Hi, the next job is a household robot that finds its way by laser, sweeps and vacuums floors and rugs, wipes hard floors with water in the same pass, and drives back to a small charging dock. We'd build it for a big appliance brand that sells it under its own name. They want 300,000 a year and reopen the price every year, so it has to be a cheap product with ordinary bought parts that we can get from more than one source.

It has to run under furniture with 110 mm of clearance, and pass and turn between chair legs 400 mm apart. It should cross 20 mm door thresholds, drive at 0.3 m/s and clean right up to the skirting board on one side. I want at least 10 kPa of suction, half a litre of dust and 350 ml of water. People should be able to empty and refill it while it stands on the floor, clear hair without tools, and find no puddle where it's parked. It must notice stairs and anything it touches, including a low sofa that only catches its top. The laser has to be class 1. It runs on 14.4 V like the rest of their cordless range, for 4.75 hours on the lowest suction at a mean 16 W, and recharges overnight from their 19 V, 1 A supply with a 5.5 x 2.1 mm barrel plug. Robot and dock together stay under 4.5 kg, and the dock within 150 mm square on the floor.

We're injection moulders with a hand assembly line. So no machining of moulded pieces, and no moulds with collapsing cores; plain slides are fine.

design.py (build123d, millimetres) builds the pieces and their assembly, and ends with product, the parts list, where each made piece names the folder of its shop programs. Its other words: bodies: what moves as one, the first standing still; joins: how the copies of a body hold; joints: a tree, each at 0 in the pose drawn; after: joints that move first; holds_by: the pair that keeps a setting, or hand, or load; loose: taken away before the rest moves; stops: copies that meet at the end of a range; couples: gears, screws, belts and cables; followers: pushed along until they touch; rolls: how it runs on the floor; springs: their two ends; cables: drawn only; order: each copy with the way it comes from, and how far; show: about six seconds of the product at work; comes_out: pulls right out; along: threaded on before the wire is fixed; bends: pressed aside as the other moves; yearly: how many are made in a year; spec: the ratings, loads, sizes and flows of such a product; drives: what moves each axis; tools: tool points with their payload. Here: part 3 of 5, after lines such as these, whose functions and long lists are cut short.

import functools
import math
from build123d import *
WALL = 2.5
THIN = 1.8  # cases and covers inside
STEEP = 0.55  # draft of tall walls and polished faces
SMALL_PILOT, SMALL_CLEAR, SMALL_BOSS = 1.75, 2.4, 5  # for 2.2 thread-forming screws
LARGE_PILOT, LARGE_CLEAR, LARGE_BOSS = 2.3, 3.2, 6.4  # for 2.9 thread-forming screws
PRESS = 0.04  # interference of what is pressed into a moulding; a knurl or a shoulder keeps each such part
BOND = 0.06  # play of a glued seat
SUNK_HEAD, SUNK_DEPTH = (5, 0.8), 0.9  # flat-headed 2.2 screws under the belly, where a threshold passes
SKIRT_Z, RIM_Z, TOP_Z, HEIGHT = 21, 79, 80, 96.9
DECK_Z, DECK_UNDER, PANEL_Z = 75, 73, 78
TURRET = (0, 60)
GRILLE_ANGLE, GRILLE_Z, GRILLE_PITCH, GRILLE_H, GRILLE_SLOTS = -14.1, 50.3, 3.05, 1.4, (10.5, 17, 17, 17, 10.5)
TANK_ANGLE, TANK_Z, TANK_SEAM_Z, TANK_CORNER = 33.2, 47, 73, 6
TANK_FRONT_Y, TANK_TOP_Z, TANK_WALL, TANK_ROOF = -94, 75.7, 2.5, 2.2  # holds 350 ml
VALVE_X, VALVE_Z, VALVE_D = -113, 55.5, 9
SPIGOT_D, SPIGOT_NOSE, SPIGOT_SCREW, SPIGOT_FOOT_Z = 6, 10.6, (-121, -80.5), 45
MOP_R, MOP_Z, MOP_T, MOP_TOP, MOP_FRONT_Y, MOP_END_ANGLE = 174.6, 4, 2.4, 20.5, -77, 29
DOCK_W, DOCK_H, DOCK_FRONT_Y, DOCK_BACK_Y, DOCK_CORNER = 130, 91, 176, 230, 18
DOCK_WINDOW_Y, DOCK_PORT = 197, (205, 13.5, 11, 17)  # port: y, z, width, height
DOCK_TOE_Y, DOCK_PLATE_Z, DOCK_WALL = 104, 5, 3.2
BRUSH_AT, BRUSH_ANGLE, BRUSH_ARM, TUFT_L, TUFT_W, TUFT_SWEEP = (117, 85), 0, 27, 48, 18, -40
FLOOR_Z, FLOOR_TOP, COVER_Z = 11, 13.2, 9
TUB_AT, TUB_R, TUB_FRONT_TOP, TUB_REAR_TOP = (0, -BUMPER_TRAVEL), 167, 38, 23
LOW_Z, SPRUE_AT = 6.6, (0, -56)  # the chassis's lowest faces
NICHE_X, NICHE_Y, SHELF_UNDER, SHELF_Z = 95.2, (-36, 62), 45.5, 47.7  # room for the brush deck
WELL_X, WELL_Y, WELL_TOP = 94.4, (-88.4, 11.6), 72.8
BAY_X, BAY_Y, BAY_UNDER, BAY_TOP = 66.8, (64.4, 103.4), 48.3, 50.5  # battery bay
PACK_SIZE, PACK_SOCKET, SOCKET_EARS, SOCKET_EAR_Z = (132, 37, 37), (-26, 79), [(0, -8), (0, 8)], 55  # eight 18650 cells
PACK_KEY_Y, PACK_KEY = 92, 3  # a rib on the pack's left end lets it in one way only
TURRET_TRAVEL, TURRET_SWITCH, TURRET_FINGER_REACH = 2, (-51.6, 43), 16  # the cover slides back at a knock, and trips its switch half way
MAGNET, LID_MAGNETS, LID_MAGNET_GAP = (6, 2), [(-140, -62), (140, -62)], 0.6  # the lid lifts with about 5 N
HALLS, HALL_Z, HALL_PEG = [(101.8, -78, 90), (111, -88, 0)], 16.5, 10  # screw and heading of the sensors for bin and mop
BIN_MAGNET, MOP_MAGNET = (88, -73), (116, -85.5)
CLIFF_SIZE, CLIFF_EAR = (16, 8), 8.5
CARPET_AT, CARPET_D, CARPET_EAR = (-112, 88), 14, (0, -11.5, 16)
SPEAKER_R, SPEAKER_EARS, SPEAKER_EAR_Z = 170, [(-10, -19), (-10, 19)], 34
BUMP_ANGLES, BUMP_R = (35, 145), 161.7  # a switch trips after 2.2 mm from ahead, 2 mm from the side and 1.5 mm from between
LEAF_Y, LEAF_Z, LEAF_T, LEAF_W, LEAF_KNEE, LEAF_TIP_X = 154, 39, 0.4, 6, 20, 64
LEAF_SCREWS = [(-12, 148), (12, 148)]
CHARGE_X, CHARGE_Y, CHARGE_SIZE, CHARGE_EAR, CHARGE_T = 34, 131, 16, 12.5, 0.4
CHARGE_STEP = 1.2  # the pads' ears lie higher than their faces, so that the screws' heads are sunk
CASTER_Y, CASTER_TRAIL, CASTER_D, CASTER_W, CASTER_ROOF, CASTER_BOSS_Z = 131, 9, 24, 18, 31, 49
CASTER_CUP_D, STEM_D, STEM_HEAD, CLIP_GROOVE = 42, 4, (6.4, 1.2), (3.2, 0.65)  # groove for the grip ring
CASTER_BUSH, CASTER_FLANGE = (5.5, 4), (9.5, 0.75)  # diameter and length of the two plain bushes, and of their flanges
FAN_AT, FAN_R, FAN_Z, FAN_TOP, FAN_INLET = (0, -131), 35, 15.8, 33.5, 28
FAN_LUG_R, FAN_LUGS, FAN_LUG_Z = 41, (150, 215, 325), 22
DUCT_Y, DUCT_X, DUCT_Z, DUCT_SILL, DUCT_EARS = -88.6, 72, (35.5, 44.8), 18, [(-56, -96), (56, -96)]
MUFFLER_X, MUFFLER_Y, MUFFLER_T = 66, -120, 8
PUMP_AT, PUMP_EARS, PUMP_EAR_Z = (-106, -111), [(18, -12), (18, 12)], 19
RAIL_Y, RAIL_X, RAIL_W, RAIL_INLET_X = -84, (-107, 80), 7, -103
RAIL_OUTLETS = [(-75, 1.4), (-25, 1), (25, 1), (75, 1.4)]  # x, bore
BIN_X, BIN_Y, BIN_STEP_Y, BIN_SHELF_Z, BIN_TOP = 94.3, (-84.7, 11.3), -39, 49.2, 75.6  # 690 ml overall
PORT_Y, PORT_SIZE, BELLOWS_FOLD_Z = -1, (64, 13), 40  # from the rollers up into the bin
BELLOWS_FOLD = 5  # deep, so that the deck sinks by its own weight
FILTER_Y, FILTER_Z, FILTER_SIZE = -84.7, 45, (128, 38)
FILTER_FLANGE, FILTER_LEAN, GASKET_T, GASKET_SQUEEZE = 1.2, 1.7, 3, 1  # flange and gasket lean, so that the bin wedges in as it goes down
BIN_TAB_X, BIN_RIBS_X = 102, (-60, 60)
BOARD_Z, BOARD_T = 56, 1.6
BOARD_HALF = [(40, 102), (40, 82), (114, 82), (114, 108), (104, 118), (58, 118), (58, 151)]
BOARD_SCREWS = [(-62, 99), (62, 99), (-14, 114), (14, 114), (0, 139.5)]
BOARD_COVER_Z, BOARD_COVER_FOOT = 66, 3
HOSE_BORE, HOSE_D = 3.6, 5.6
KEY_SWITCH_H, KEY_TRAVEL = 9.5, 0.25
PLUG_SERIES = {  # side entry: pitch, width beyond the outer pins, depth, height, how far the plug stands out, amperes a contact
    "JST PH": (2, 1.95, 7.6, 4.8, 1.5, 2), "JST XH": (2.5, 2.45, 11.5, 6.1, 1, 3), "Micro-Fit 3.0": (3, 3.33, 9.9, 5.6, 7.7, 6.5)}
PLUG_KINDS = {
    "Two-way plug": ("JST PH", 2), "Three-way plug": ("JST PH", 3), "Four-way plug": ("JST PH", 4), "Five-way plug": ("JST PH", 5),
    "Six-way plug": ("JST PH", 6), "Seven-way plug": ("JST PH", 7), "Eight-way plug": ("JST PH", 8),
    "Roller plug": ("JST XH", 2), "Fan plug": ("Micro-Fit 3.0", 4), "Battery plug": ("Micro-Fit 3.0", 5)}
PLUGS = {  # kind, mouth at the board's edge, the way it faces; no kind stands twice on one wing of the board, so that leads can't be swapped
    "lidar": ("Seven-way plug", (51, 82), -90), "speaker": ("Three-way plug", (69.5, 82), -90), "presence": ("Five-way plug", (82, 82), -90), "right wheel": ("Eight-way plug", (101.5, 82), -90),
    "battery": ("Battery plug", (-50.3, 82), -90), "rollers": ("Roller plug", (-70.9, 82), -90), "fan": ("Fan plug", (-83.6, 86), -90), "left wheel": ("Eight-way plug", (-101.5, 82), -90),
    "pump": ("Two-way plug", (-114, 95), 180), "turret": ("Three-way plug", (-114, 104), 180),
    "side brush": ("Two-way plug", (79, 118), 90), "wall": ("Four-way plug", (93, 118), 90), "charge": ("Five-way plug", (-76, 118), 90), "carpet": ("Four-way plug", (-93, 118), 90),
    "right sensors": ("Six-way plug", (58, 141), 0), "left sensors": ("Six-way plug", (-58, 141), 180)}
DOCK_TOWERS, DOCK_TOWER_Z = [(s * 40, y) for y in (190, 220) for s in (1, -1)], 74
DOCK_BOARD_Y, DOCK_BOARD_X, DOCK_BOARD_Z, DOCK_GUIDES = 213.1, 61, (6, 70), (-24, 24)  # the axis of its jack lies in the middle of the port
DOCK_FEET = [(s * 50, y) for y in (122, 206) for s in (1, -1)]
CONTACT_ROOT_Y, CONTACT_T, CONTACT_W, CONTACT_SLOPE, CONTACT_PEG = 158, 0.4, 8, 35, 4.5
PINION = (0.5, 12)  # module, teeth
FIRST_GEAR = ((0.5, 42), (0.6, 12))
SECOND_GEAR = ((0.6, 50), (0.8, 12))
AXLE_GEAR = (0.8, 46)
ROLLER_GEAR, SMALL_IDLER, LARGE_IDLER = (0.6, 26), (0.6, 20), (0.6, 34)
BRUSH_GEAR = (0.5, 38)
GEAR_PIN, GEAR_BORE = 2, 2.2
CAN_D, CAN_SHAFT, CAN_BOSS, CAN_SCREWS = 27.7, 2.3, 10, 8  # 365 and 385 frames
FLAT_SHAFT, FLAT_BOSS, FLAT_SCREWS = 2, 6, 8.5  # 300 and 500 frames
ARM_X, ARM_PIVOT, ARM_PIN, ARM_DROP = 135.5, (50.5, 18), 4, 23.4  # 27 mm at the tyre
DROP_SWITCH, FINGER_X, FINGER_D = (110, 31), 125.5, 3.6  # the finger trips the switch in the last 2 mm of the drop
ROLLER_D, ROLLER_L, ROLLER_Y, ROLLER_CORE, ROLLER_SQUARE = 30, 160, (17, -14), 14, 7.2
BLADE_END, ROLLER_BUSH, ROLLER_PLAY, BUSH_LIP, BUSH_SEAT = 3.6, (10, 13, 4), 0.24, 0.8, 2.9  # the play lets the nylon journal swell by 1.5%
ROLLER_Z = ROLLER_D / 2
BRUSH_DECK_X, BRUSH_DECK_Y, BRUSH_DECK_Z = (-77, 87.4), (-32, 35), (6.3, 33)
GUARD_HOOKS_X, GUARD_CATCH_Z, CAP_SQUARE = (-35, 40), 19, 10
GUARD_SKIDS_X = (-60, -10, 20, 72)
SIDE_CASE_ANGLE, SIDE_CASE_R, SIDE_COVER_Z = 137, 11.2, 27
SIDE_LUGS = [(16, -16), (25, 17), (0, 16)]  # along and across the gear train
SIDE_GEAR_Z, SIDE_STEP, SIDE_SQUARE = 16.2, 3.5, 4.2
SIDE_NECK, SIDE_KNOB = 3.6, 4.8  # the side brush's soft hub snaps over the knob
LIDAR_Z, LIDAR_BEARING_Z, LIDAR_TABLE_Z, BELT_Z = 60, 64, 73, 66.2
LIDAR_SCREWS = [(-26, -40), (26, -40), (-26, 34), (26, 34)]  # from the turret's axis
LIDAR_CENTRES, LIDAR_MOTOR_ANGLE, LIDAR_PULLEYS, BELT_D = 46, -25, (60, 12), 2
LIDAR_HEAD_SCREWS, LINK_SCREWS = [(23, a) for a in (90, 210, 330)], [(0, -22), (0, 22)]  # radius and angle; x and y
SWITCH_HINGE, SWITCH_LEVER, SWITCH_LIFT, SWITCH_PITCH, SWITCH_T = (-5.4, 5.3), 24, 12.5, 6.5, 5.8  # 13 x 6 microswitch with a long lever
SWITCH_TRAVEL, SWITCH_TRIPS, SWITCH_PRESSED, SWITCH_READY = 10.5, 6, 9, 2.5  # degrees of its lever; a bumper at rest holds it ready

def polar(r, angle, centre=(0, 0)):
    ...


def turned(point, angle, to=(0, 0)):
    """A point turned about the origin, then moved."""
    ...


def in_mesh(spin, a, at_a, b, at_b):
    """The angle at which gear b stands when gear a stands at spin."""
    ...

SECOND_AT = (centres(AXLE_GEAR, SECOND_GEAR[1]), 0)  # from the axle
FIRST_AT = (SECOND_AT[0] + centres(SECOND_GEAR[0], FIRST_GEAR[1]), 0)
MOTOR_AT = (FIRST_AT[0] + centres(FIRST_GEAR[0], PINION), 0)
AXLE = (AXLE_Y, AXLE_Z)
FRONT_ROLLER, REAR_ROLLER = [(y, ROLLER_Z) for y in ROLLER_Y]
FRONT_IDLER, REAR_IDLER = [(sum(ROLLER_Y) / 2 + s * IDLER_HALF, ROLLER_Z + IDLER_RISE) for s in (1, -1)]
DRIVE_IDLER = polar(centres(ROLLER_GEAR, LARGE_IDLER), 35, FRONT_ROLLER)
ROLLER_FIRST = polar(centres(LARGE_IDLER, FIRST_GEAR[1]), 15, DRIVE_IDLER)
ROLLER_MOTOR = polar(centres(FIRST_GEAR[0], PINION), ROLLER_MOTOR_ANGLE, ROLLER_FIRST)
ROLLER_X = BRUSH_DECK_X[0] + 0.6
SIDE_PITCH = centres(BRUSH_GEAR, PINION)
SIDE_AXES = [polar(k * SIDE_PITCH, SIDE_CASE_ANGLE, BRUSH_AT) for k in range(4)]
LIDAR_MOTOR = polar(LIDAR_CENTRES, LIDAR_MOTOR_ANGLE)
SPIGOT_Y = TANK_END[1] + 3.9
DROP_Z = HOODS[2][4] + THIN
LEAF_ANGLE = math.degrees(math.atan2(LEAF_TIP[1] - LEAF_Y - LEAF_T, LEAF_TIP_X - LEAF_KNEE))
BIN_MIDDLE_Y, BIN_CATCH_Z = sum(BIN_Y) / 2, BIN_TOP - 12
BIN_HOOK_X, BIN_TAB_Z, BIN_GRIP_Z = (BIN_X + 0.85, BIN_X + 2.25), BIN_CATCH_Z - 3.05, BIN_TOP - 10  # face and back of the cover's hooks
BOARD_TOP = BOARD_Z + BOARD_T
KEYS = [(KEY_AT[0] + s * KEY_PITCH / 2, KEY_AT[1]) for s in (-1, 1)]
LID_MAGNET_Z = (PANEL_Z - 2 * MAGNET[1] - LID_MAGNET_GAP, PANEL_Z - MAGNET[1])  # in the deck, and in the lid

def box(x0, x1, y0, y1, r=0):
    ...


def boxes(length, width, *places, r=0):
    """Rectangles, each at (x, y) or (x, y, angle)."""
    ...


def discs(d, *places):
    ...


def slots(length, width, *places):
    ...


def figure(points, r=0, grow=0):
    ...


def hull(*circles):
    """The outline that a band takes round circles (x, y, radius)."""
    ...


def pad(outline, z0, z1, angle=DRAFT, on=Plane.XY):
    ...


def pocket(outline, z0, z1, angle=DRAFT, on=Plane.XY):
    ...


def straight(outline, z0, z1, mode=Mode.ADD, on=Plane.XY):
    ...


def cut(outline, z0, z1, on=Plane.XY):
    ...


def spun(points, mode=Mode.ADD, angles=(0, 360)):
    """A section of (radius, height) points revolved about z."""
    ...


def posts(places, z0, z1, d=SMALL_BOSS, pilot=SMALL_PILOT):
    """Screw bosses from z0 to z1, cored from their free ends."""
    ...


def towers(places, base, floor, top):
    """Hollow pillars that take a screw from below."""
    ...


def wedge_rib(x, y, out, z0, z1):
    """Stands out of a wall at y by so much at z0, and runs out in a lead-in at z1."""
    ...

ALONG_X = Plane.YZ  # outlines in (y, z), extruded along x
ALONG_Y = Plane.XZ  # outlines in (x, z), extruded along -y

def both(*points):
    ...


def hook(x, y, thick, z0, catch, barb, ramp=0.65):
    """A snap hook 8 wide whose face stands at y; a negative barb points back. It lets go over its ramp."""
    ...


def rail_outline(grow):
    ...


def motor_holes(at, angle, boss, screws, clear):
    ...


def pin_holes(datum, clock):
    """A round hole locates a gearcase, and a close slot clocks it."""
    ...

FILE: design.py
@functools.cache
def make_brush_guard():
    (x0, x1), (y0, y1), z = BRUSH_DECK_X, BRUSH_DECK_Y, BRUSH_DECK_Z[0]
    with BuildPart() as guard:
        straight(box(x0 + 0.2, x1 + 0.6, y0, y1, 3) + boxes(13, y1 - y0 + 4.6, *[(x, (y0 + y1) / 2) for x in GUARD_HOOKS_X]), z - THIN, z)
        cut(box(ROLLER_X + BLADE_END - 0.6, ROLLER_X + ROLLER_L - BLADE_END + 1.4, y0 + 5.6, y1 - 5.6, 1), z - THIN, z)
        pad(boxes(2, CAP_SQUARE - 0.4, *[(x1 - 0.9, y) for y in ROLLER_Y]), z, ROLLER_Z - CAP_SQUARE / 2 - 0.05)  # keep the caps up
        for x in GUARD_SKIDS_X:  # lead a threshold from the bottom cover down to the guard
            skid = [(y1 - 1, z - THIN), (y1 + 2.3, z - THIN), (y1 + 9, COVER_Z + 0.4), (y1 + 9, COVER_Z + 1.4), (y1 + 6, COVER_Z + 1.4), (y1 + 0.3, z), (y1 - 1, z)]
            straight(figure(skid), x - 1.2, x + 1.2, on=ALONG_X)
        for x in GUARD_HOOKS_X:
            for face, barb in ((y0 - 0.8, 0.8), (y1 + 0.8, -0.8)):
                add(hook(x, face, 1.2, z, GUARD_CATCH_Z, barb))
                cut(box(x - 4.5, x + 4.5, face - barb / 5, face + 3.4 * barb), z - THIN, z)
    return guard.part


def scraper_section():
    """A foot, and a blade that trails to the floor."""
    y, z = BRUSH_DECK_Y[0], BRUSH_DECK_Z[0] - THIN
    return [(y, z), (y + 5.4, z), (y + 5.4, z - 1), (y + 1.6, 0.1), (y + 0.7, 0.1), (y + 4.7, z - 0.8), (y, z - 0.8)]


@functools.cache
def make_scraper_lip():
    """Shuts the gap behind the rollers."""
    with BuildPart() as lip:
        straight(figure(scraper_section()), 0, ROLLER_L, on=ALONG_X)
    return lip.part


@functools.cache
def make_bellows():
    """Grips the deck's collar, passes the shelf, and its flange seals under the bin."""
    levels = [(-0.25, BRUSH_DECK_Z[1]), (-0.2, BELLOWS_FOLD_Z - 3), (BELLOWS_FOLD, BELLOWS_FOLD_Z), (0, BELLOWS_FOLD_Z + 3), (0, BIN_SHELF_Z + 0.2)]
    ring = lambda grow: boxes(PORT_SIZE[0] + 3.2 + 2 * grow, PORT_SIZE[1] + 3.2 + 2 * grow, (0, 0), r=5.6 + grow)
    with BuildPart() as bellows:
        loft([Pos(0, 0, z) * ring(grow + 1) for grow, z in levels], ruled=True)
        straight(ring(3), SHELF_Z, BIN_SHELF_Z + 0.2)
        loft([Pos(0, 0, z) * ring(grow) for grow, z in levels], ruled=True, mode=Mode.SUBTRACT)
    return bellows.part


# ================================================================ side brush
def side_case(grow):
    return slots(3 * SIDE_PITCH + 2 * (SIDE_CASE_R + grow), 2 * (SIDE_CASE_R + grow), (1.5 * SIDE_PITCH, 0))


def side_ears():
    return slots(10, 6, *[(u, v - math.copysign(2, v), 90) for u, v in SIDE_LUGS])


SIDE_PINS = [(k * SIDE_PITCH, 0) for k in (1, 2)]


@functools.cache
def make_side_gearcase():
    floor = FLOOR_TOP + THIN
    with BuildPart() as case:
        pad(side_case(THIN), SIDE_COVER_Z, FLOOR_TOP)
        straight(side_ears(), SIDE_COVER_Z - 2, SIDE_COVER_Z)
        pocket(side_case(0), SIDE_COVER_Z, floor)
        pad(discs(14), FLOOR_TOP, FLOOR_Z + 0.2, 2)
        for k, pin in enumerate(SIDE_PINS):
            pad(discs(4.4, pin), floor, SIDE_GEAR_Z + k * SIDE_STEP - 0.15)
        cut(discs(10 - PRESS) + discs(GEAR_PIN - 0.03, *SIDE_PINS) + discs(SMALL_CLEAR, *SIDE_LUGS), FLOOR_Z, SIDE_COVER_Z)
    return case.part


@functools.cache
def make_side_gear_cover():
    with BuildPart() as cover:
        straight(side_case(THIN) + side_ears(), SIDE_COVER_Z, SIDE_COVER_Z + THIN)
        for k, pin in enumerate(SIDE_PINS):
            pad(discs(4.4, pin), SIDE_COVER_Z, SIDE_GEAR_Z + (k + 2) * SIDE_STEP - 0.3)
        holes = discs(3.2) + pin_holes(*SIDE_PINS) + discs(SMALL_CLEAR, *SIDE_LUGS)
        cut(holes + motor_holes((3 * SIDE_PITCH, 0), 90, FLAT_BOSS, FLAT_SCREWS, 2.2), SIDE_GEAR_Z, SIDE_COVER_Z + THIN)
    return cover.part


@functools.cache
def make_tuft():
    """A flat fan of nylon bristles that slopes down to the floor; x runs from the arm's tip."""
    edge = [(-4, 1.4), (1, 1.4), (18, 3.9), (34, 6.2), (TUFT_L, TUFT_W / 2)]
    with BuildPart() as tuft:
        straight(figure(edge + [(x, -y) for x, y in reversed(edge)]), 0, 8)
        straight(figure([(-4, 5.6), (1, 5.6), (20, 2.9), (TUFT_L, 0), (TUFT_L, 0.9), (20, 4.2), (1, 7.2), (-4, 7.2)]), -10, 10, Mode.INTERSECT, ALONG_Y)
        for k in range(-3, 4):
            cut(figure([(22, 0.95 * k), (TUFT_L + 1, 2.3 * k - 0.25), (TUFT_L + 1, 2.3 * k + 0.25)]), 0, 8)
    return tuft.part


def tuft_places():
    return [Location(polar(BRUSH_ARM, a), a + TUFT_SWEEP) for a in (0, 120, 240)]


@functools.cache
def make_side_brush():
    """Moulded over the roots of its three tufts."""
    with BuildPart() as hub:
        pad(discs(19), 6.4, FLOOR_Z - 0.6)
        straight(discs(19), 3.4, 6.4)
        for a in (0, 120, 240):
            arm = slots(BRUSH_ARM - 6, 4, (*polar(BRUSH_ARM / 2 + 2, a), a)) + slots(9, 5.4, (*polar(-1.6, a + TUFT_SWEEP, polar(BRUSH_ARM, a)), a + TUFT_SWEEP))
            straight(arm, 4.6, 6.4)
            straight(arm, 6.4, 8.2)
        pocket(discs(15.4) - discs(8.4), FLOOR_Z - 0.6, 5.6)
        pocket(boxes(SIDE_SQUARE + 0.06, SIDE_SQUARE + 0.06, (0, 0), r=0.4), FLOOR_Z - 0.6, 6.6, STEEP)
        cut(discs(SIDE_KNOB + 0.4), 3.4, 5.2)
        cut(discs(SIDE_NECK + 0.1), 3, 7)  # stretches over the shaft's knob
        add([place * make_tuft() for place in tuft_places()], mode=Mode.SUBTRACT)
    return hub.part


# ================================================================ lidar
@functools.cache
def make_lidar_base():
    top = LIDAR_Z + 2
    with BuildPart() as base:
        straight(hull((0, 0, 33), (*LIDAR_MOTOR, 13.5), *[(*p, 3.4) for p in LIDAR_SCREWS]), LIDAR_Z, top)
        pad(discs(23), top, LIDAR_BEARING_Z, 2)
        straight(discs(20 - BOND), LIDAR_BEARING_Z, LIDAR_BEARING_Z + 2.5)  # seat of the 6804 bearing
        pad(discs(SMALL_BOSS, *LINK_SCREWS), top, top + 3.5)
        cut(discs(SMALL_PILOT, *LINK_SCREWS), LIDAR_Z, top + 3.5)
        pad(discs(20 - BOND), LIDAR_BEARING_Z + 2.5, LIDAR_BEARING_Z + 7)
        pocket(discs(16.6), LIDAR_BEARING_Z + 7, LIDAR_Z + 2.5)
        cut(discs(16.2) + discs(SMALL_CLEAR, *LIDAR_SCREWS) + motor_holes(LIDAR_MOTOR, LIDAR_MOTOR_ANGLE + 90, FLAT_BOSS, FLAT_SCREWS, 2.2), LIDAR_Z, LIDAR_Z + 4)
    return base.part


def belt_groove(d):
    with BuildPart() as groove:
        Torus(d / 2, BELT_D / 2 + 0.02)
        straight(discs(d + 8) - discs(d), -BELT_D / 2 - 0.02, BELT_D / 2 + 0.02)
    return groove.part


@functools.cache
def make_lidar_turntable():
    r, seat = LIDAR_PULLEYS[0] / 2, LIDAR_BEARING_Z + 7
    with BuildPart() as table:
        spun([(14, LIDAR_TABLE_Z), (r + 0.8, LIDAR_TABLE_Z), (r + 1, LIDAR_BEARING_Z), (r - 2.2, LIDAR_BEARING_Z), (r - 2.4, seat), (18.2, seat), (18, LIDAR_BEARING_Z), (16.1, LIDAR_BEARING_Z), (16 + BOND / 2, seat - 3), (16 + BOND / 2, seat), (14, seat)])
        with Locations((0, 0, BELT_Z)):
            add(belt_groove(2 * r), mode=Mode.SUBTRACT)
        cut(discs(2.2, *[polar(*p) for p in LIDAR_HEAD_SCREWS]), seat, LIDAR_TABLE_Z)
    return table.part


@functools.cache
def make_lidar_pulley():
    with BuildPart() as pulley:
        straight(discs(LIDAR_PULLEYS[1] + 1.6), -2.2, 2.2)
        add(belt_groove(LIDAR_PULLEYS[1]), mode=Mode.SUBTRACT)
        cut(discs(LIDAR_PULLEYS[1] - 4.2) - discs(4.8), 2.2, -0.2)
        cut(discs(FLAT_SHAFT - PRESS), -3, 3)
    return pulley.part


@functools.cache
def make_lidar_belt():
    band = hull((0, 0, LIDAR_PULLEYS[0] / 2), (LIDAR_CENTRES, 0, LIDAR_PULLEYS[1] / 2)).wire()
    with BuildPart() as belt:
        sweep(Plane(band @ 0, z_dir=band % 0) * discs(BELT_D), band)
    return belt.part


# ================================================================ air and water
def bin_body(shrink):
    with BuildPart() as body:
        pad(box(-BIN_X + shrink, BIN_X - shrink, BIN_Y[0] + shrink, BIN_Y[1] - shrink, 4.5 - shrink), BIN_TOP, BIN_SHELF_Z + shrink, STEEP)
        lean = (BIN_TOP - BIN_SHELF_Z - shrink) * math.tan(math.radians(STEEP)) + shrink
        pad(box(-BIN_X + lean, BIN_X - lean, BIN_Y[0] + lean, BIN_STEP_Y - shrink, 4.5 - lean), BIN_SHELF_Z + shrink, FLOOR_TOP + shrink, STEEP)
    return body.part


def filter_outline(grow=0):
    return boxes(FILTER_SIZE[0] + 2 * grow, FILTER_SIZE[1] + 2 * grow, (0, FILTER_Z), r=3 + grow)


@functools.cache
def make_dust_bin():
    with BuildPart() as tub:
        add(bin_body(0))
        straight(filter_outline(5), -BIN_Y[0] - 1, -FILTER_Y, on=ALONG_Y)
        sill, reach = FILTER_Z - FILTER_SIZE[1] / 2 - 5, FILTER_SIZE[0] / 2 - 3
        straight(figure([(FILTER_Y, sill), (FILTER_Y + 1, sill), (FILTER_Y + 1, sill - 5)]), -reach, reach, on=ALONG_X)  # leads the filter's flange on to the gasket
        for x in BIN_RIBS_X:  # bear on the well's front wall
            add(wedge_rib(x, BIN_Y[1] - 0.5, 1.35, BIN_TOP, BIN_TOP - 12))
        add(bin_body(THIN), mode=Mode.SUBTRACT)
        pad(discs(MAGNET[0] + 2 * THIN, BIN_MAGNET), FLOOR_TOP + 1, FLOOR_TOP + MAGNET[1] + THIN)
        cut(discs(MAGNET[0] + BOND, BIN_MAGNET), FLOOR_TOP, FLOOR_TOP + MAGNET[1] + 0.1)
        pad(boxes(PORT_SIZE[0] + 3.4, PORT_SIZE[1] + 3.4, (0, PORT_Y), r=5.7), BIN_SHELF_Z + THIN, BIN_SHELF_Z + 9)  # keeps dust from falling back
        pocket(boxes(*PORT_SIZE, (0, PORT_Y), r=4), BIN_SHELF_Z + 9, BIN_SHELF_Z)
        cut(filter_outline(-0.03), -BIN_Y[0] - 4, -FILTER_Y, on=ALONG_Y)
        pad(boxes(1.6, 12, *both((BIN_X, BIN_MIDDLE_Y))), BIN_TOP, BIN_CATCH_Z, STEEP)  # the cover's hooks catch under these
    return tub.part


def bin_outline(shrink):
    return box(-BIN_X + shrink, BIN_X - shrink, BIN_Y[0] + shrink, BIN_Y[1] - shrink, max(4.5 - shrink, 0))


@functools.cache
def make_bin_seal():
    """The bin's wall squeezes it against the cover's lip by 30%."""
    return flat_piece(bin_outline(0.85) - bin_outline(4.05), 3)


def bin_grips(grow):
    """Two hollows in the bin's cover, for thumb and fingers."""
    return slots(44 + 2 * grow, 16 + 2 * grow, (0, BIN_MIDDLE_Y - 26), (0, BIN_MIDDLE_Y + 6))


@functools.cache
def make_bin_cover():
    """Its two hooks lie outside the seal; a fingertip that lifts a hook's tab also spreads the hook."""
    (face, back), y, catch, foot, top = BIN_HOOK_X, BIN_MIDDLE_Y, BIN_CATCH_Z - 0.05, BIN_TAB_Z, BIN_TOP + THIN
    section = [(face + 0.16, BIN_TOP), (face, catch), (face - 0.8, catch - 0.1), (face - 0.8, catch - 1), (face + 0.3, foot),
               (BIN_TAB_X, foot), (BIN_TAB_X, foot + 1.6), (back + 0.15, foot + 2), (back, BIN_TOP)]
    with BuildPart() as snap:
        pad(boxes(20, 8, (face, y)), BIN_TOP, foot, STEEP)
        straight(box(back + 0.5, BIN_TAB_X, y - 8, y + 8, 2), foot, foot + 2)
        straight(figure(section), -y - 9, -y + 9, Mode.INTERSECT, ALONG_Y)
    with BuildPart() as cover:
        straight(bin_outline(0) + boxes(2 * back, 16, (0, y), r=1), BIN_TOP, top)
        pad(bin_outline(4.05) - bin_outline(5.35), BIN_TOP, BIN_TOP - 3.5, STEEP)
        cut(boxes(2.56, 9, *both((face - 1.12, y))), BIN_TOP, top)
        add([snap.part, snap.part.mirror(Plane.YZ)])
        pad(bin_grips(THIN), top, BIN_GRIP_Z, 5)
        pocket(bin_grips(0), top, BIN_GRIP_Z + THIN, 5)
    return cover.part


@functools.cache
def make_filter():
    """Pleated media in a frame, which is pushed into the bin's back; its flange is a wedge, with a lead-in at its lower edge."""
    half = FILTER_SIZE[1] / 2 + 5
    face = lambda rise: (FILTER_Y - FILTER_FLANGE - rise * math.tan(math.radians(FILTER_LEAN)), FILTER_Z + rise)
    with BuildPart() as frame:
        straight(filter_outline(5), -FILTER_Y, -FILTER_Y + 3, on=ALONG_Y)
        straight(figure([(FILTER_Y, FILTER_Z - half), face(2 - half), face(half), (FILTER_Y, FILTER_Z + half)]), -WELL_X, WELL_X, Mode.INTERSECT, ALONG_X)
        straight(filter_outline(), -FILTER_Y - 10, -FILTER_Y, on=ALONG_Y)
        pocket(filter_outline(0.5), -FILTER_Y + 2, -FILTER_Y, 45, ALONG_Y)
        cut(filter_outline(-1.5), -FILTER_Y - 1.5, -FILTER_Y + 1, on=ALONG_Y)
        for first, y0, y1 in ((-58, -FILTER_Y - 8.5, -FILTER_Y), (-55, -FILTER_Y - 10, -FILTER_Y - 3)):
            cut(boxes(2, FILTER_SIZE[1] - 5, *[(x, FILTER_Z) for x in range(first, 60, 6)]), y0, y1, on=ALONG_Y)
    return frame.part


def flat_piece(outline, thick):
    with BuildPart() as sheet:
        straight(outline, 0, thick)
    return sheet.part


def gasket_outline():
    return boxes(FILTER_SIZE[0] + 9, FILTER_SIZE[1] + 9, (0, 0), r=7) - boxes(FILTER_SIZE[0] - 1, FILTER_SIZE[1] - 1, (0, 0), r=2)


GASKET_FACE = Plane((0, FILTER_Y - FILTER_FLANGE + GASKET_SQUEEZE, FILTER_Z), x_dir=(1, 0, 0), z_dir=(0, *polar(1, 180 + FILTER_LEAN)))


@functools.cache
def make_filter_gasket():
    return flat_piece(gasket_outline(), GASKET_T)


@functools.cache
def make_fan_gasket():
    return flat_piece(discs(FAN_INLET + 12) - discs(FAN_INLET), 3)


@functools.cache
def make_fan_seat():
    return flat_piece(discs(60) - discs(42), 3)


@functools.cache
def make_exhaust_foam():
    return flat_piece(boxes(DUCT_Y - 2 - MUFFLER_Y + 1, DUCT_Z[1] - FLOOR_TOP, (0, 0), r=1), MUFFLER_T)


@functools.cache
def make_fan_duct():
    """A plate that shuts the well's back behind the filter, and a flat hood over the fan's inlet."""
    z0, z1 = DUCT_Z
    back = -FAN_AT[1] + FAN_INLET / 2 + 7
    with BuildPart() as duct:
        straight(box(-DUCT_X, DUCT_X, DUCT_SILL, WELL_TOP), -DUCT_Y, -DUCT_Y + 2, on=ALONG_Y)
        extrude(GASKET_FACE.offset(GASKET_T) * gasket_outline(), 1.8, dir=(0, -1, 0))  # the gasket's leaning seat
        pad(box(-33, 33, z0 - 0.4, z1 + 0.1, 2), -DUCT_Y + 2, back + 1.4, STEEP, ALONG_Y)
        pocket(box(-31.6, 31.6, z0 + 0.95, z1 - 1.25, 0.8), -DUCT_Y, back, STEEP, ALONG_Y)
        pad(boxes(7, 2.2, *[(x, z0 + 1.05) for x, _ in DUCT_EARS]), -DUCT_Y + 2, -DUCT_EARS[0][1] + 3.4, STEEP, ALONG_Y)
        cut(discs(FAN_INLET, FAN_AT) + discs(SMALL_CLEAR, *DUCT_EARS), z0 - 2, z0 + 3)
    return duct.part


@functools.cache
def make_water_rail():
    """Welded under the chassis; the outer outlets are the larger."""
    with BuildPart() as rail:
        pad(rail_outline(0), FLOOR_Z, LOW_Z)
        pocket(rail_outline(-THIN), FLOOR_Z, LOW_Z + 1.6)
        for x, bore in RAIL_OUTLETS:
            cut(discs(bore, (x, RAIL_Y)), LOW_Z, FLOOR_Z)
    return rail.part


@functools.cache
def make_water_spigot():
    """Screwed to the chassis; its nose opens the tank's valve, its barbed tail takes the hose, and its web and foot fill the notch in the tank's bay."""
    r, under = SPIGOT_D / 2, SPIGOT_FOOT_Z - VALVE_Z
    x, z = SPIGOT_SCREW[0] - VALVE_X, SPIGOT_Y - SPIGOT_SCREW[1]
    with BuildPart() as spigot:
        straight(box(-r, r, under, 0), 1.4, 3.6)
        straight(box(-r, r, under, under + 1.9), z - 2.3, SPIGOT_NOSE + 0.4)
        pad(box(under - 0.08, under + 2.08, z - 2.38, z + 3.2), 0, x - 3, STEEP, ALONG_X)
        spun([(0, -6), (1.75, -6), (2.15, -4.2), (1.95, -4.2), (1.95, 1.4), (r, 1.4), (r, 3.6), (2.2, 3.6), (2.1, SPIGOT_NOSE - 0.6), (1.7, SPIGOT_NOSE), (0, SPIGOT_NOSE)])
        cut(discs(2), -6, SPIGOT_NOSE)
        cut(discs(SMALL_CLEAR, (x, z)), -under - 3, -under + 1, on=ALONG_Y)
    return spigot.part


# ================================================================ strip parts
def strip_section(start, heading, runs, thick, radius):
    """A bent strip from the side: runs of (length, bend to the left); the strip lies to the left of start."""
    left, right, edges = polar(thick, heading + 90, start), start, []
    edges.append(Edge.make_line(left, right))
    for length, bend in runs:
        ends = [polar(length, heading, p) for p in (left, right)]
        edges += [Edge.make_line(p, q) for p, q in zip((left, right), ends)]
        left, right = ends
        if bend:
            inward = heading + math.copysign(90, bend)
            centre = polar(radius, inward, left if bend > 0 else right)
            arcs = [[polar(math.dist(p, centre), inward + 180 + f * bend, centre) for f in (0, 0.5, 1)] for p in (left, right)]
            edges += [Edge.make_three_point_arc(*arc) for arc in arcs]
            left, right, heading = arcs[0][-1], arcs[1][-1], heading + bend
    with BuildSketch() as section:
        make_face(edges + [Edge.make_line(left, right)])
    return section.sketch


LEAF_R, LEAF_TAB, LEAF_RISE = 4 * LEAF_T, 32, 0.6
LEAF_ARM = (LEAF_TIP_X - LEAF_KNEE) / math.cos(math.radians(LEAF_ANGLE)) - 0.2
LEAF_FOOT_Y = LEAF_SCREWS[0][1] - 3.5
LEAF_EDGE_Z = LEAF_Z + LEAF_T + LEAF_R + LEAF_RISE


@functools.cache
def make_bumper_spring():
    """Two arms that push the bumper forward, on a foot that is screwed at the nose."""
    with BuildPart() as leaf:
        arm = strip_section((0, LEAF_Y), 0, [(LEAF_KNEE, LEAF_ANGLE), (LEAF_ARM, 0)], LEAF_T, LEAF_R)
        straight(arm, LEAF_EDGE_Z, LEAF_EDGE_Z + LEAF_W)
        mirror(about=Plane.YZ)
        straight(strip_section((LEAF_FOOT_Y, LEAF_Z), 0, [(LEAF_Y - LEAF_R - LEAF_FOOT_Y, 90), (LEAF_RISE, 0)], LEAF_T, LEAF_R), -LEAF_TAB / 2, LEAF_TAB / 2, on=ALONG_X)
        cut(discs(SMALL_CLEAR, *LEAF_SCREWS), LEAF_Z, LEAF_Z + LEAF_T)
    return leaf.part


CHARGE_TAG = (5, 8)  # width, height


def charging_face():
    half = CHARGE_SIZE / 2
    return box(-half, half, -half, half - 0.8, 1)


@functools.cache
def make_charging_pad():
    """A square face with a stepped screw ear behind and a solder tag in front."""
    half, slope = CHARGE_SIZE / 2, math.sqrt(0.5)
    rise = (CHARGE_STEP - 3 * CHARGE_T * (1 - slope)) / slope
    with BuildPart() as plate:
        straight(charging_face(), 0, CHARGE_T)
        straight(strip_section((1 - half, CHARGE_T), 180, [(1.2, -45), (rise, 45), (CHARGE_EAR + 1.6 - half, 0)], CHARGE_T, CHARGE_T), -3.5, 3.5, on=ALONG_X)
        cut(discs(SMALL_CLEAR, (0, -CHARGE_EAR)), 0, CHARGE_STEP + CHARGE_T)
        straight(strip_section((half - 1, 0), 0, [(1, 90), (CHARGE_TAG[1], 0)], CHARGE_T, CHARGE_T), -CHARGE_TAG[0] / 2, CHARGE_TAG[0] / 2, on=ALONG_X)
    return plate.part


CONTACT_Z, CONTACT_R, CONTACT_TAIL = DOCK_PLATE_Z - THIN - CONTACT_T, 2, 9
_slope = math.radians(CONTACT_SLOPE)
CONTACT_RAMP = (COVER_Z - CHARGE_T - CONTACT_Z - CONTACT_T - (2 * CONTACT_R + CONTACT_T) * (1 - math.cos(_slope))) / math.sin(_slope)
CONTACT_FLAT = CONTACT_ROOT_Y - CHARGE_Y - CONTACT_RAMP * math.cos(_slope) - (2 * CONTACT_R + CONTACT_T) * math.sin(_slope)
CONTACT_RUNS = [(CONTACT_TAIL + CONTACT_FLAT, CONTACT_SLOPE), (CONTACT_RAMP, -2 * CONTACT_SLOPE), (CONTACT_RAMP - 1, 0)]


def contact_holes():
    """For the screw, the peg and the wire."""
    return discs(SMALL_CLEAR) + discs(2, (CONTACT_PEG, 0)) + discs(1.4, (-CONTACT_TAIL + 2.5, 0))


@functools.cache
def make_dock_contact():
    """A leaf with a hump that rises through the dock's plate; x runs from its screw toward the robot."""
    with BuildPart() as leaf:
        straight(strip_section((-CONTACT_TAIL, 0), 0, CONTACT_RUNS, CONTACT_T, CONTACT_R), -CONTACT_W / 2, CONTACT_W / 2, on=ALONG_Y)
        cut(contact_holes(), 0, CONTACT_T)
    return leaf.part


# ================================================================ dock
def dock_outline(shrink=0):
    return box(-DOCK_W / 2 + shrink, DOCK_W / 2 - shrink, DOCK_FRONT_Y + shrink, DOCK_BACK_Y - shrink, DOCK_CORNER - shrink)


@functools.cache
def make_dock_shell():
    y, z, width, height = DOCK_PORT
    with BuildPart() as shell:
        pad(dock_outline(-0.4), DOCK_PLATE_Z, DOCK_H, STEEP)
        fillet(shell.faces().sort_by(Axis.Z)[-1].edges(), 0.8)
        pocket(dock_outline(DOCK_WALL - 0.4), DOCK_PLATE_Z, DOCK_H - WALL, STEEP)
        pocket(box(-80, 80, 160, DOCK_WINDOW_Y + 0.9), DOCK_PLATE_Z, DOCK_H - WALL, STEEP)
        straight((dock_outline(DOCK_WALL) - dock_outline(DOCK_WALL + 1.4)) & box(-80, 80, 160, DOCK_WINDOW_Y + 2), DOCK_H - WALL, DOCK_H - WALL - 3)  # lip behind the window
        cut(slots(height, width, (y, z + 1, 90)), DOCK_W / 2 - 4, DOCK_W, on=ALONG_X)
        posts(DOCK_TOWERS, DOCK_H - WALL, DOCK_TOWER_Z, LARGE_BOSS, LARGE_PILOT)
        pad(boxes(1.8, 9, *[(x, DOCK_BOARD_Y - BOARD_T / 2) for x in DOCK_GUIDES]), DOCK_H - WALL, DOCK_BOARD_Z[1] - 3, STEEP)  # hold the board's upper edge
        cut(box(-40, 40, DOCK_BOARD_Y - BOARD_T - 0.05, DOCK_BOARD_Y + 0.05), DOCK_BOARD_Z[1] - 4, DOCK_BOARD_Z[1] + 0.1)
    return shell.part


@functools.cache
def make_dock_window():
    with BuildPart() as pane:
        straight((dock_outline(0.4) - dock_outline(DOCK_WALL - 0.05)) & box(-80, 80, 160, DOCK_WINDOW_Y), DOCK_PLATE_Z, DOCK_H - WALL)
    return pane.part

@functools.cache
def make_dock_base():
    """The plate runs under the robot's nose, with a bay for the caster; only its edge shows."""
    under = DOCK_PLATE_Z - THIN
    half = [(20, 156), (20, DOCK_TOE_Y), (DOCK_W / 2 + 0.5, DOCK_TOE_Y), (DOCK_W / 2 + 0.5, DOCK_BACK_Y + 0.5)]
    plan = half + [(-x, y) for x, y in reversed(half)]
    with BuildPart() as base:
        pad(figure(plan, DOCK_CORNER + 0.5), 0.3, DOCK_PLATE_Z)
        pocket(figure(plan, DOCK_CORNER + 0.5, -2), 0.3, under)
        straight(discs(12, *DOCK_FEET), under, 3)
        straight((dock_outline(DOCK_WALL + 0.1) - dock_outline(DOCK_WALL + 1.5)) - box(-80, 80, DOCK_WINDOW_Y - 1, DOCK_BOARD_Y + 2.5), DOCK_PLATE_Z, DOCK_PLATE_Z + 2)  # locates shell and window
        towers(DOCK_TOWERS, under, DOCK_PLATE_Z, DOCK_TOWER_Z)
        pad(boxes(2.2, 14, *both((4.5, 192))), DOCK_PLATE_Z, 62, STEEP)  # baffles of the narrow beam
        pad(boxes(1.8, 9, *[(x, DOCK_BOARD_Y - BOARD_T / 2) for x in DOCK_GUIDES]), DOCK_PLATE_Z, DOCK_BOARD_Z[0] + 3)
        cut(box(-40, 40, DOCK_BOARD_Y - BOARD_T - 0.05, DOCK_BOARD_Y + 0.05), DOCK_BOARD_Z[0], DOCK_BOARD_Z[0] + 4)
        roots = both((CHARGE_X, CONTACT_ROOT_Y))
        straight(discs(SMALL_BOSS, *roots), DOCK_PLATE_Z, 7.9)
        straight(discs(1.9, *[(x, y - CONTACT_PEG) for x, y in roots]), under, under - 1.2)
        cut(discs(SMALL_PILOT, *roots) + boxes(CONTACT_W + 1.5, 23, *both((CHARGE_X, CHARGE_Y + 1.5)), r=1) + discs(6, *both((20, 196))), under, 8)
    return base.part


# ================================================================ boards, bare
@functools.cache
def make_main_board():
    pegs = [turned((-4.6, s * half), PLUGS[name][2], PLUGS[name][1]) for name, half in (("battery", 3.85), ("fan", 2.35)) for s in (1, -1)]  # of the Micro-Fit headers
    return flat_piece(figure(BOARD_HALF + [(-x, y) for x, y in reversed(BOARD_HALF)], 1) - discs(2.7, *BOARD_SCREWS) - discs(3, *pegs), BOARD_T)


@functools.cache
def make_board_cover():
    """Keeps splashes off the main board; its five cups take the board's screws."""
    outline = BOARD_HALF + [(-x, y) for x, y in reversed(BOARD_HALF)]
    with BuildPart() as cover:
        straight(figure(outline, 2), BOARD_COVER_Z, BOARD_COVER_Z + 2)
        pad(figure(outline, 2) - figure(outline, 2, -1.5), BOARD_COVER_Z, BOARD_COVER_Z - 2)
        pad(discs(8, *BOARD_SCREWS), BOARD_COVER_Z + 2, BOARD_TOP)
        pocket(discs(5.4, *BOARD_SCREWS), BOARD_COVER_Z + 2, BOARD_TOP + BOARD_COVER_FOOT)
        cut(discs(SMALL_CLEAR, *BOARD_SCREWS) + discs(5, *KEYS), BOARD_TOP, BOARD_COVER_Z + 2)
    return cover.part


@functools.cache
def make_dock_board():
    return flat_piece(box(-DOCK_BOARD_X, DOCK_BOARD_X, *DOCK_BOARD_Z, 1), BOARD_T)


# ================================================================ bought parts
def screw(d, length, head, height, tip):
    """Pan head with a cross recess; the shank points to -z."""
    with BuildPart() as part:
        spun([(0, -length), (0.1 * d if tip else 0.38 * d, -length), (d / 2, -length + (0.8 if tip else 0.12) * d), (d / 2, 0), (head / 2, 0), (head / 2, 0.55 * height), (0.32 * head, height), (0, height)])
        cut(boxes(0.55 * head, 0.13 * head, (0, 0), (0, 0, 90)), 0.45 * height, height)
    return part.part


@functools.cache
def make_short_screw():
    return screw(2.2, 5, 4.2, 1.83, True)


@functools.cache
def make_collar_screw():
    with BuildPart() as part:
        add(screw(2.2, 4.5, 4.2, 1.83, True))
        straight(discs(7), 0, 0.6)
    return part.part


@functools.cache
def make_switch_screw():
    return screw(2, 10, 3.8, 1.66, True)


@functools.cache
def make_head_screw():
    return screw(2, 6, 4, 1.6, False)


@functools.cache
def make_small_screw():
    return screw(2.2, 6.5, 4.2, 1.83, True)


@functools.cache
def make_sunk_screw():
    return screw(2.2, 6.5, *SUNK_HEAD, True)


@functools.cache
def make_long_screw():
    return screw(2.2, 9.5, 4.2, 1.83, True)


@functools.cache
def make_large_screw():
    return screw(2.9, 9.5, 5.5, 2.41, True)


@functools.cache
def make_motor_screw():
    return screw(2.5, 5, 5, 2.1, False)


@functools.cache
def make_flat_motor_screw():
    return screw(2, 4, 4, 1.6, False)


@functools.cache
def dowel(d, length):
    with BuildPart() as pin:
        straight(discs(d), 0, length)
        chamfer(pin.edges().filter_by(GeomType.CIRCLE), 0.1 * d)
    return pin.part


@functools.cache
def ring(bore, outside, width):
    return flat_piece(discs(outside) - discs(bore), width)


@functools.cache
def make_grip_ring():
    """Oval and split: it closes into the stem's groove to pass the bushes."""
    with BuildSketch() as outline:
        Ellipse(STEM_D / 2 + 0.3, STEM_D / 2)
        Ellipse(CLIP_GROOVE[0] / 2 + 0.3, CLIP_GROOVE[0] / 2, mode=Mode.SUBTRACT)
        add(box(-0.7, 0.7, 0, STEM_D), mode=Mode.SUBTRACT)
    return flat_piece(outline.sketch, 0.6)


@functools.cache
def make_caster_bush():
    """Its flange lies under z = 0."""
    with BuildPart() as bush:
        straight(discs(CASTER_FLANGE[0]), -CASTER_FLANGE[1], 0)
        straight(discs(CASTER_BUSH[0]), 0, CASTER_BUSH[1] - CASTER_FLANGE[1])
        cut(discs(STEM_D + 0.07), -CASTER_FLANGE[1], CASTER_BUSH[1])
    return bush.part


@functools.cache
def make_foot():
    with BuildPart() as foot:
        straight(discs(10), -3, 0)
    return foot.part


def motor(d, length, shaft, boss, boss_h, screws, thread):
    """A can motor; its face lies on z = 0, its screws along x."""
    with BuildPart() as can:
        straight(discs(d), 2.5 - length, 0)
        fillet(can.faces().sort_by(Axis.Z)[-1].edges(), 0.9)
        straight(discs(d - 1), -length, 2.5 - length)
        straight(discs(boss), 0, boss_h)
        cut(discs(shaft + 0.04), -length, boss_h)
        cut(discs(thread, *both((screws, 0))), -3.5, 0)
    return can.part


def with_tags(can, d, length, tag):
    with BuildPart() as unit:
        add(can)
        straight(discs(d / 3), -length - tag / 2, -length)
        straight(boxes(0.4, d / 10, *both((0.33 * d, 0))), -length - tag, -length)
    return unit.part


@functools.cache
def make_wheel_motor():
    """365 frame, with a Hall board and its plug on the tail."""
    with BuildPart() as unit:
        add(motor(CAN_D, 31.5, CAN_SHAFT, CAN_BOSS, 2, CAN_SCREWS, 2.5))
        straight(discs(26) - discs(4), -32.7, -31.5)
        straight(box(8, 12, -5, 5) + boxes(3, 1.6, (-5.5, 5.5, 45), (-5.5, -5.5, -45)), -37, -32.7)
    return unit.part


@functools.cache
def make_wheel_motor_shaft():
    with BuildPart() as rotor:
        straight(discs(CAN_SHAFT), -37, 12)
        straight(discs(12), -37, -34)  # the encoder's magnet
    return rotor.part


@functools.cache
def make_roller_motor():
    return with_tags(motor(CAN_D, 37.8, CAN_SHAFT, CAN_BOSS, 2, CAN_SCREWS, 2.5), CAN_D, 37.8, 5)


@functools.cache
def make_side_motor():
    return with_tags(motor(32, 19.5, FLAT_SHAFT, FLAT_BOSS, 1.2, FLAT_SCREWS, 2), 32, 19.5, 2.5)


@functools.cache
def make_lidar_motor():
    return with_tags(motor(24.4, 12.3, FLAT_SHAFT, FLAT_BOSS, 1.2, FLAT_SCREWS, 2), 24.4, 12.3, 2.5)


@functools.cache
def motor_shaft(d, inside, outside):
    with BuildPart() as rotor:
        straight(discs(d), -inside, outside)
    return rotor.part


FAN_OUTLET = (46, 15, 35)  # x of its mouth, and its two sides in y


@functools.cache
def make_fan():
    """Scroll, with the motor under it, the inlet on top and the outlet to the right."""
    x, y0, y1 = FAN_OUTLET
    with BuildPart() as fan:
        straight(discs(2 * FAN_R) + box(0, x, y0, y1), FAN_Z, FAN_TOP)
        straight(slots(14, 7, *[(*polar(FAN_LUG_R - 3.5, a), a) for a in FAN_LUGS]), FAN_LUG_Z, FAN_LUG_Z + 2)
        straight(discs(34), LOW_Z + 2.6, FAN_Z)
        straight(box(-FAN_R - 4, -FAN_R + 1, -4, 4), 26, 31)  # its plug
        cut(discs(2 * FAN_R - 3) + box(0, x, y0 + 1.5, y1 - 1.5), FAN_Z + 1.5, FAN_TOP - 1.5)
        cut(discs(FAN_INLET), FAN_TOP - 2, FAN_TOP)
        cut(discs(3.04), LOW_Z + 4, FAN_Z + 2)
        cut(discs(SMALL_CLEAR, *[polar(FAN_LUG_R, a) for a in FAN_LUGS]), FAN_LUG_Z, FAN_LUG_Z + 2)
    return fan.part


@functools.cache
def make_impeller():
    with BuildPart() as rotor:
        straight(discs(3), LOW_Z + 4.1, FAN_Z + 8)
        straight(discs(54), FAN_Z + 3, FAN_Z + 4)
        straight(boxes(17, 0.9, *[(*polar(19, a), a + 48) for a in range(0, 360, 40)]), FAN_Z + 4, FAN_TOP - 3.5)
        straight(discs(54) - discs(FAN_INLET - 1), FAN_TOP - 3.5, FAN_TOP - 2.5)
    return rotor.part


@functools.cache
def make_lidar_head():
    with BuildPart() as head:
        straight(discs(62), LIDAR_TABLE_Z, HEIGHT - 3.6)
        fillet(head.faces().sort_by(Axis.Z)[-1].edges(), 1.5)
        cut(discs(7, (-12, 85.2)) + discs(5, (12, 85.2)), 25, 32, on=ALONG_Y)  # lens and laser
        cut(discs(2, *[polar(*p) for p in LIDAR_HEAD_SCREWS]), LIDAR_TABLE_Z, LIDAR_TABLE_Z + 5)
    return head.part


@functools.cache
def make_lidar_link():
    """Power coil, light link and the barrier that counts the head's turns."""
    with BuildPart() as link:
        straight(discs(16), LIDAR_Z, LIDAR_TABLE_Z - 1)
        straight(hull((0, 0, 12), *[(*p, 3.5) for p in LINK_SCREWS]) - discs(SMALL_CLEAR, *LINK_SCREWS), LIDAR_Z - 1.6, LIDAR_Z)
        straight(box(4, 10, -4, 4), LIDAR_Z - 5, LIDAR_Z - 1.6)
    return link.part


@functools.cache
def make_battery():
    with BuildPart() as pack:
        straight(boxes(*PACK_SIZE[1:], (0, PACK_SIZE[2] / 2), r=9), -PACK_SIZE[0] / 2, PACK_SIZE[0] / 2, on=ALONG_X)
        straight(boxes(2 * PACK_KEY, PACK_KEY, (-PACK_SIZE[0] / 2, PACK_KEY_Y - sum(BAY_Y) / 2), r=0.8), 2, PACK_SIZE[2] - 2)
        y = PACK_SIZE[1] / 2
        straight(box(y - 0.3, y, 0.2, 10) + box(y - 6, y, 0.2, 0.5), -8, 8, on=ALONG_X)  # pull ribbon, tucked under its edge
    return pack.part


@functools.cache
def make_battery_socket():
    """Its sprung fingers bear on the plates in the pack's top."""
    with BuildPart() as socket:
        straight(boxes(16, 7, (0, 0), r=1), BAY_UNDER + 0.5, SOCKET_EAR_Z + 2)
        straight(slots(22, 6, (0, 0, 90)) - discs(SMALL_CLEAR, *SOCKET_EARS), SOCKET_EAR_Z, SOCKET_EAR_Z + 2)
        straight(boxes(3.6, 5, (0, 0), *both((5.2, 0))), FLOOR_Z + PACK_SIZE[2], BAY_UNDER + 0.5)
    return socket.part


PUMP_PORTS = [(-7, 24), (3, 29)]  # inlet and outlet: x, z


@functools.cache
def make_pump():
    with BuildPart() as pump:
        straight(box(-10, 9, -8, 8, 2), FLOOR_TOP + 2, 33)
        straight(discs(15.5, (0, 24)), 9, 36, on=ALONG_X)
        straight(slots(31, 7, (PUMP_EARS[0][0], 0, 90)), PUMP_EAR_Z, PUMP_EAR_Z + 2)
        straight(discs(4, *PUMP_PORTS), -14, -8, on=ALONG_Y)
        cut(discs(2, *PUMP_PORTS), -14, -2, on=ALONG_Y)
        cut(hull(*[(*p, 1.5) for p in PUMP_PORTS]), -5, -2, on=ALONG_Y)
        cut(discs(SMALL_CLEAR, *PUMP_EARS), PUMP_EAR_Z, PUMP_EAR_Z + 2)
    return pump.part


def hose(points, radius):
    """Laid in a plane of (y, z)."""
    with BuildLine() as path:
        FilletPolyline(*points, radius=radius)
    with BuildPart() as tube:
        sweep(Plane(path.wire() @ 0, z_dir=path.wire() % 0) * (discs(HOSE_D) - discs(HOSE_BORE)), path.wire())
    return tube.part


@functools.cache
def make_inlet_hose():
    low, bend = PUMP_PORTS[0][1], SPIGOT_Y + 23
    return hose([(SPIGOT_Y, VALVE_Z), (bend, VALVE_Z), (bend, low), (PUMP_AT[1] + 8.5, low)], 15)


@functools.cache
def make_outlet_hose():
    high = PUMP_PORTS[1][1]
    return hose([(PUMP_AT[1] + 8.5, high), (RAIL_Y, high), (RAIL_Y, FLOOR_TOP + 0.5)], 9)


@functools.cache
def make_tank_valve():
    """Its pick-up stands on the tank's floor, and draws through the slits of a strainer in its foot."""
    floor, pipe = VALVE_Z - TANK_Z - TANK_WALL, (0, 10)
    with BuildPart() as valve:
        spun([(0, 0), (VALVE_D / 2, 0), (VALVE_D / 2, TANK_WALL + 0.1), (floor, TANK_WALL + 0.1), (floor, TANK_WALL + 1.8), (4, TANK_WALL + 1.8), (4, 14), (0, 14)])
        straight(discs(6, pipe), 0, floor, on=ALONG_Y)
        cut(discs(4.4), 0, 13)
        cut(discs(3.6, pipe), 0, floor, on=ALONG_Y)
        cut(boxes(8, 2, pipe, (*pipe, 90)), floor - 0.8, floor, on=ALONG_Y)
    return valve.part


@functools.cache
def make_cliff_sensor():
    """Its ear lies on z = 0."""
    with BuildPart() as sensor:
        straight(boxes(*CLIFF_SIZE, (0, 0), r=1.5), -4.6, 7)
        straight(slots(12, 6, (0, 3 - CLIFF_EAR, 90)), 0, 2)
        cut(discs(SMALL_CLEAR, (0, -CLIFF_EAR)), 0, 2)
        cut(discs(4, *both((4, 0))), -4.6, -3.6)
    return sensor.part


@functools.cache
def make_carpet_sensor():
    x, y, z = CARPET_EAR
    with BuildPart() as sensor:
        straight(discs(CARPET_D), COVER_Z + 0.5, FLOOR_TOP + 9)
        straight(slots(14, 6, (x, y + 4, 90)), z, z + 2)
        cut(discs(SMALL_CLEAR, CARPET_EAR), z, z + 2)
    return sensor.part


@functools.cache
def make_presence_sensor():
    """A Hall switch under a small board, and its plug on top; the screw is at the origin."""
    with BuildPart() as sensor:
        straight(box(-3, HALL_PEG + 2.5, -4, 4, 1) - discs(SMALL_CLEAR) - discs(2.1, (HALL_PEG, 0)), 0, BOARD_T)
        straight(boxes(3, 1.6, (HALL_PEG / 2, 2.5)), -1.1, 0)
        straight(boxes(4, 6, (HALL_PEG / 2 + 0.5, 0)), BOARD_T, BOARD_T + 4)
    return sensor.part


@functools.cache
def make_magnet():
    with BuildPart() as magnet:
        straight(discs(MAGNET[0]), 0, MAGNET[1])
        chamfer(magnet.edges().filter_by(GeomType.CIRCLE), 0.15)
    return magnet.part


@functools.cache
def make_wall_sensor():
    with BuildPart() as sensor:
        straight(box(-4.6, 0.6, 6, 24, 1), 0, 12)
        straight(box(-3.5, 3, -3, 8, 1), 0, 1.6)
        cut(discs(4, (11, 7), (19, 7)), -0.4, 1, on=ALONG_X)
        cut(discs(SMALL_CLEAR), 0, 2)
    return sensor.part


@functools.cache
def make_speaker():
    """A 28 mm driver in a closed box with two feet; it faces +x."""
    with BuildPart() as speaker:
        straight(discs(30, (0, GRILLE_Z)), -7, 0, on=ALONG_X)
        straight(box(-12.6, -5, -22, 22, 2.5) - box(-20, -7.5, -15, 15), SPEAKER_EAR_Z, SPEAKER_EAR_Z + 2)
        straight(box(-7, -5, -8, 8), SPEAKER_EAR_Z + 2, GRILLE_Z - 10)
        cut(discs(24, (0, GRILLE_Z)), -1.5, 0, on=ALONG_X)
        cut(discs(SMALL_CLEAR, *SPEAKER_EARS), SPEAKER_EAR_Z, SPEAKER_EAR_Z + 2)
    return speaker.part


@functools.cache
def make_switch():
    with BuildPart() as case:
        straight(box(-6.4, 6.4, -1.5, 5, 0.4), 0, 5.8)
        straight(boxes(0.5, 3.5, *[(x, -3.25) for x in (-5.08, 0, 5.08)]), 2.3, 3.5)
        cut(discs(2.1, *both((SWITCH_PITCH / 2, 0))), 0, 5.8)
        cut(discs(1.3, SWITCH_HINGE), 1.2, 4.6)
    return case.part


@functools.cache
def make_switch_lever():
    return flat_piece(discs(1.2) + box(0, SWITCH_LEVER, -0.15, 0.15), 3.2)


@functools.cache
def make_key_switch():
    with BuildPart() as body:
        straight(boxes(6, 6, (0, 0)), 0, 3.5)
        straight(boxes(1.6, 0.7, *both((3.7, 2.25), (3.7, -2.25))), 0, 0.3)
        cut(discs(3.6), 2, 3.5)
    return body.part


@functools.cache
def make_key_button():
    with BuildPart() as button:
        straight(discs(3.5), 2.4, KEY_SWITCH_H)
    return button.part


@functools.cache
def plug(kind):
    """A side-entry header with its plug in; the mouth is at x = 0 and faces +x."""
    series, ways = PLUG_KINDS[kind]
    pitch, beyond, depth, height, out, _ = PLUG_SERIES[series]
    row = pitch * (ways - 1) / 2
    with BuildPart() as header:
        straight(box(-depth, 0, -row - beyond, row + beyond), 0, height)
        straight(box(0, out, -row - 1.9, row + 1.9), 0.6, height - 0.2)
        cut(box(-3, 0, -row, row), height - 0.6, height)  # its key
    return header.part


# ================================================================ where the copies stand
SIDES = {"right": 1, "left": -1}
FLIP = Rot(180, 0, 0)


def at(point=(0, 0), z=0, angle=0):
    return Location((*point[:2], z), (0, 0, angle))


def down(points, z):
    """Screws that are driven from above."""
    return [at(p, z) for p in points]


def up(points, z):
    return [at(p, z) * FLIP for p in points]


def across(x, point=(0, 0), side=1):
    """A frame at (x, y, z) whose z points to the right or the left, and whose x points forward."""
    return Plane((x, *point), x_dir=(0, 1, 0), z_dir=(side, 0, 0)).location


def rearward(x, y, z):
    return Plane((x, y, z), x_dir=(1, 0, 0), z_dir=(0, -1, 0)).location


def phases(*stages):
    """The angles of a gear train whose first gear stands at 0; a stage is (gear, its place, the next gear, its place)."""
    angles = [0]
    for stage in stages:
        angles.append(in_mesh(angles[-1], *stage))
    return angles


def motor_screws(place, angle, reach):
    return [polar(reach, angle + a, place) for a in (0, 180)]


ARMS = [across(s * ARM_X, AXLE, s) for s in SIDES.values()]
WHEEL_PHASES = phases((AXLE_GEAR, (0, 0), SECOND_GEAR[1], SECOND_AT), (SECOND_GEAR[0], SECOND_AT, FIRST_GEAR[1], FIRST_AT), (FIRST_GEAR[0], FIRST_AT, PINION, MOTOR_AT))
GEAR_PLATE = across(BRUSH_DECK_X[0])
DRIVE_PHASES = phases((ROLLER_GEAR, FRONT_ROLLER, LARGE_IDLER, DRIVE_IDLER), (LARGE_IDLER, DRIVE_IDLER, FIRST_GEAR[1], ROLLER_FIRST), (FIRST_GEAR[0], ROLLER_FIRST, PINION, ROLLER_MOTOR))
IDLER_PHASES = phases((ROLLER_GEAR, FRONT_ROLLER, SMALL_IDLER, FRONT_IDLER), (SMALL_IDLER, FRONT_IDLER, SMALL_IDLER, REAR_IDLER), (SMALL_IDLER, REAR_IDLER, ROLLER_GEAR, REAR_ROLLER))
ROLLERS = [across(ROLLER_X, p) * Rot(0, 0, a) for p, a in ((FRONT_ROLLER, 0), (REAR_ROLLER, IDLER_PHASES[3]))]
SIDE_CASE, SIDE_BRUSH = at(BRUSH_AT, 0, SIDE_CASE_ANGLE), at(BRUSH_AT, 0, BRUSH_ANGLE)
SIDE_PHASES = phases(*[(BRUSH_GEAR, turned(a, -BRUSH_ANGLE), PINION, turned(b, -BRUSH_ANGLE)) for a, b in zip(SIDE_AXES, SIDE_AXES[1:])])
SIDE_MOTOR = at(SIDE_AXES[3], SIDE_COVER_Z + THIN, SIDE_CASE_ANGLE + 90) * FLIP
LIDAR = at(TURRET)
LIDAR_DRIVE = LIDAR * at(LIDAR_MOTOR, LIDAR_Z, LIDAR_MOTOR_ANGLE + 90)
CASTER_AXLE = (CASTER_Y - CASTER_TRAIL, CASTER_D / 2)
SWITCHES = [  # wheel drop, right and left; bumper, right and left; turret
    at(DROP_SWITCH, DROP_Z), at((-DROP_SWITCH[0], DROP_SWITCH[1]), DROP_Z + SWITCH_T, 180) * FLIP,
    at(polar(BUMP_R, BUMP_ANGLES[0]), TUB_FRONT_TOP + SWITCH_T, BUMP_ANGLES[0] + 90) * FLIP, at(polar(BUMP_R, BUMP_ANGLES[1]), TUB_FRONT_TOP, BUMP_ANGLES[1] - 90),
    at(TURRET_SWITCH, DECK_UNDER - SWITCH_T)]
LEVERS = [place * at(SWITCH_HINGE, 1.3, SWITCH_LIFT - pressed) for place, pressed in zip(SWITCHES, (0, 0, SWITCH_READY, SWITCH_READY, SWITCH_READY))]
PLUG_PLACES = {kind: [at(mouth, BOARD_TOP, way) for k, mouth, way in PLUGS.values() if k == kind] for kind in PLUG_KINDS}
MAGNETS = [at(p, z) for z in LID_MAGNET_Z for p in LID_MAGNETS] + [at(BIN_MAGNET, FLOOR_TOP + 0.1), at(MOP_MAGNET, MOP_Z + MOP_T)]  # deck, lid, bin, mop


def in_roller_case(point, angle=0, z=0):
    return GEAR_PLATE * at(point, -z, angle) * FLIP


def on_arms(point=(0, 0), z=0, angle=0):
    return [arm * at(point, z, angle) for arm in ARMS]
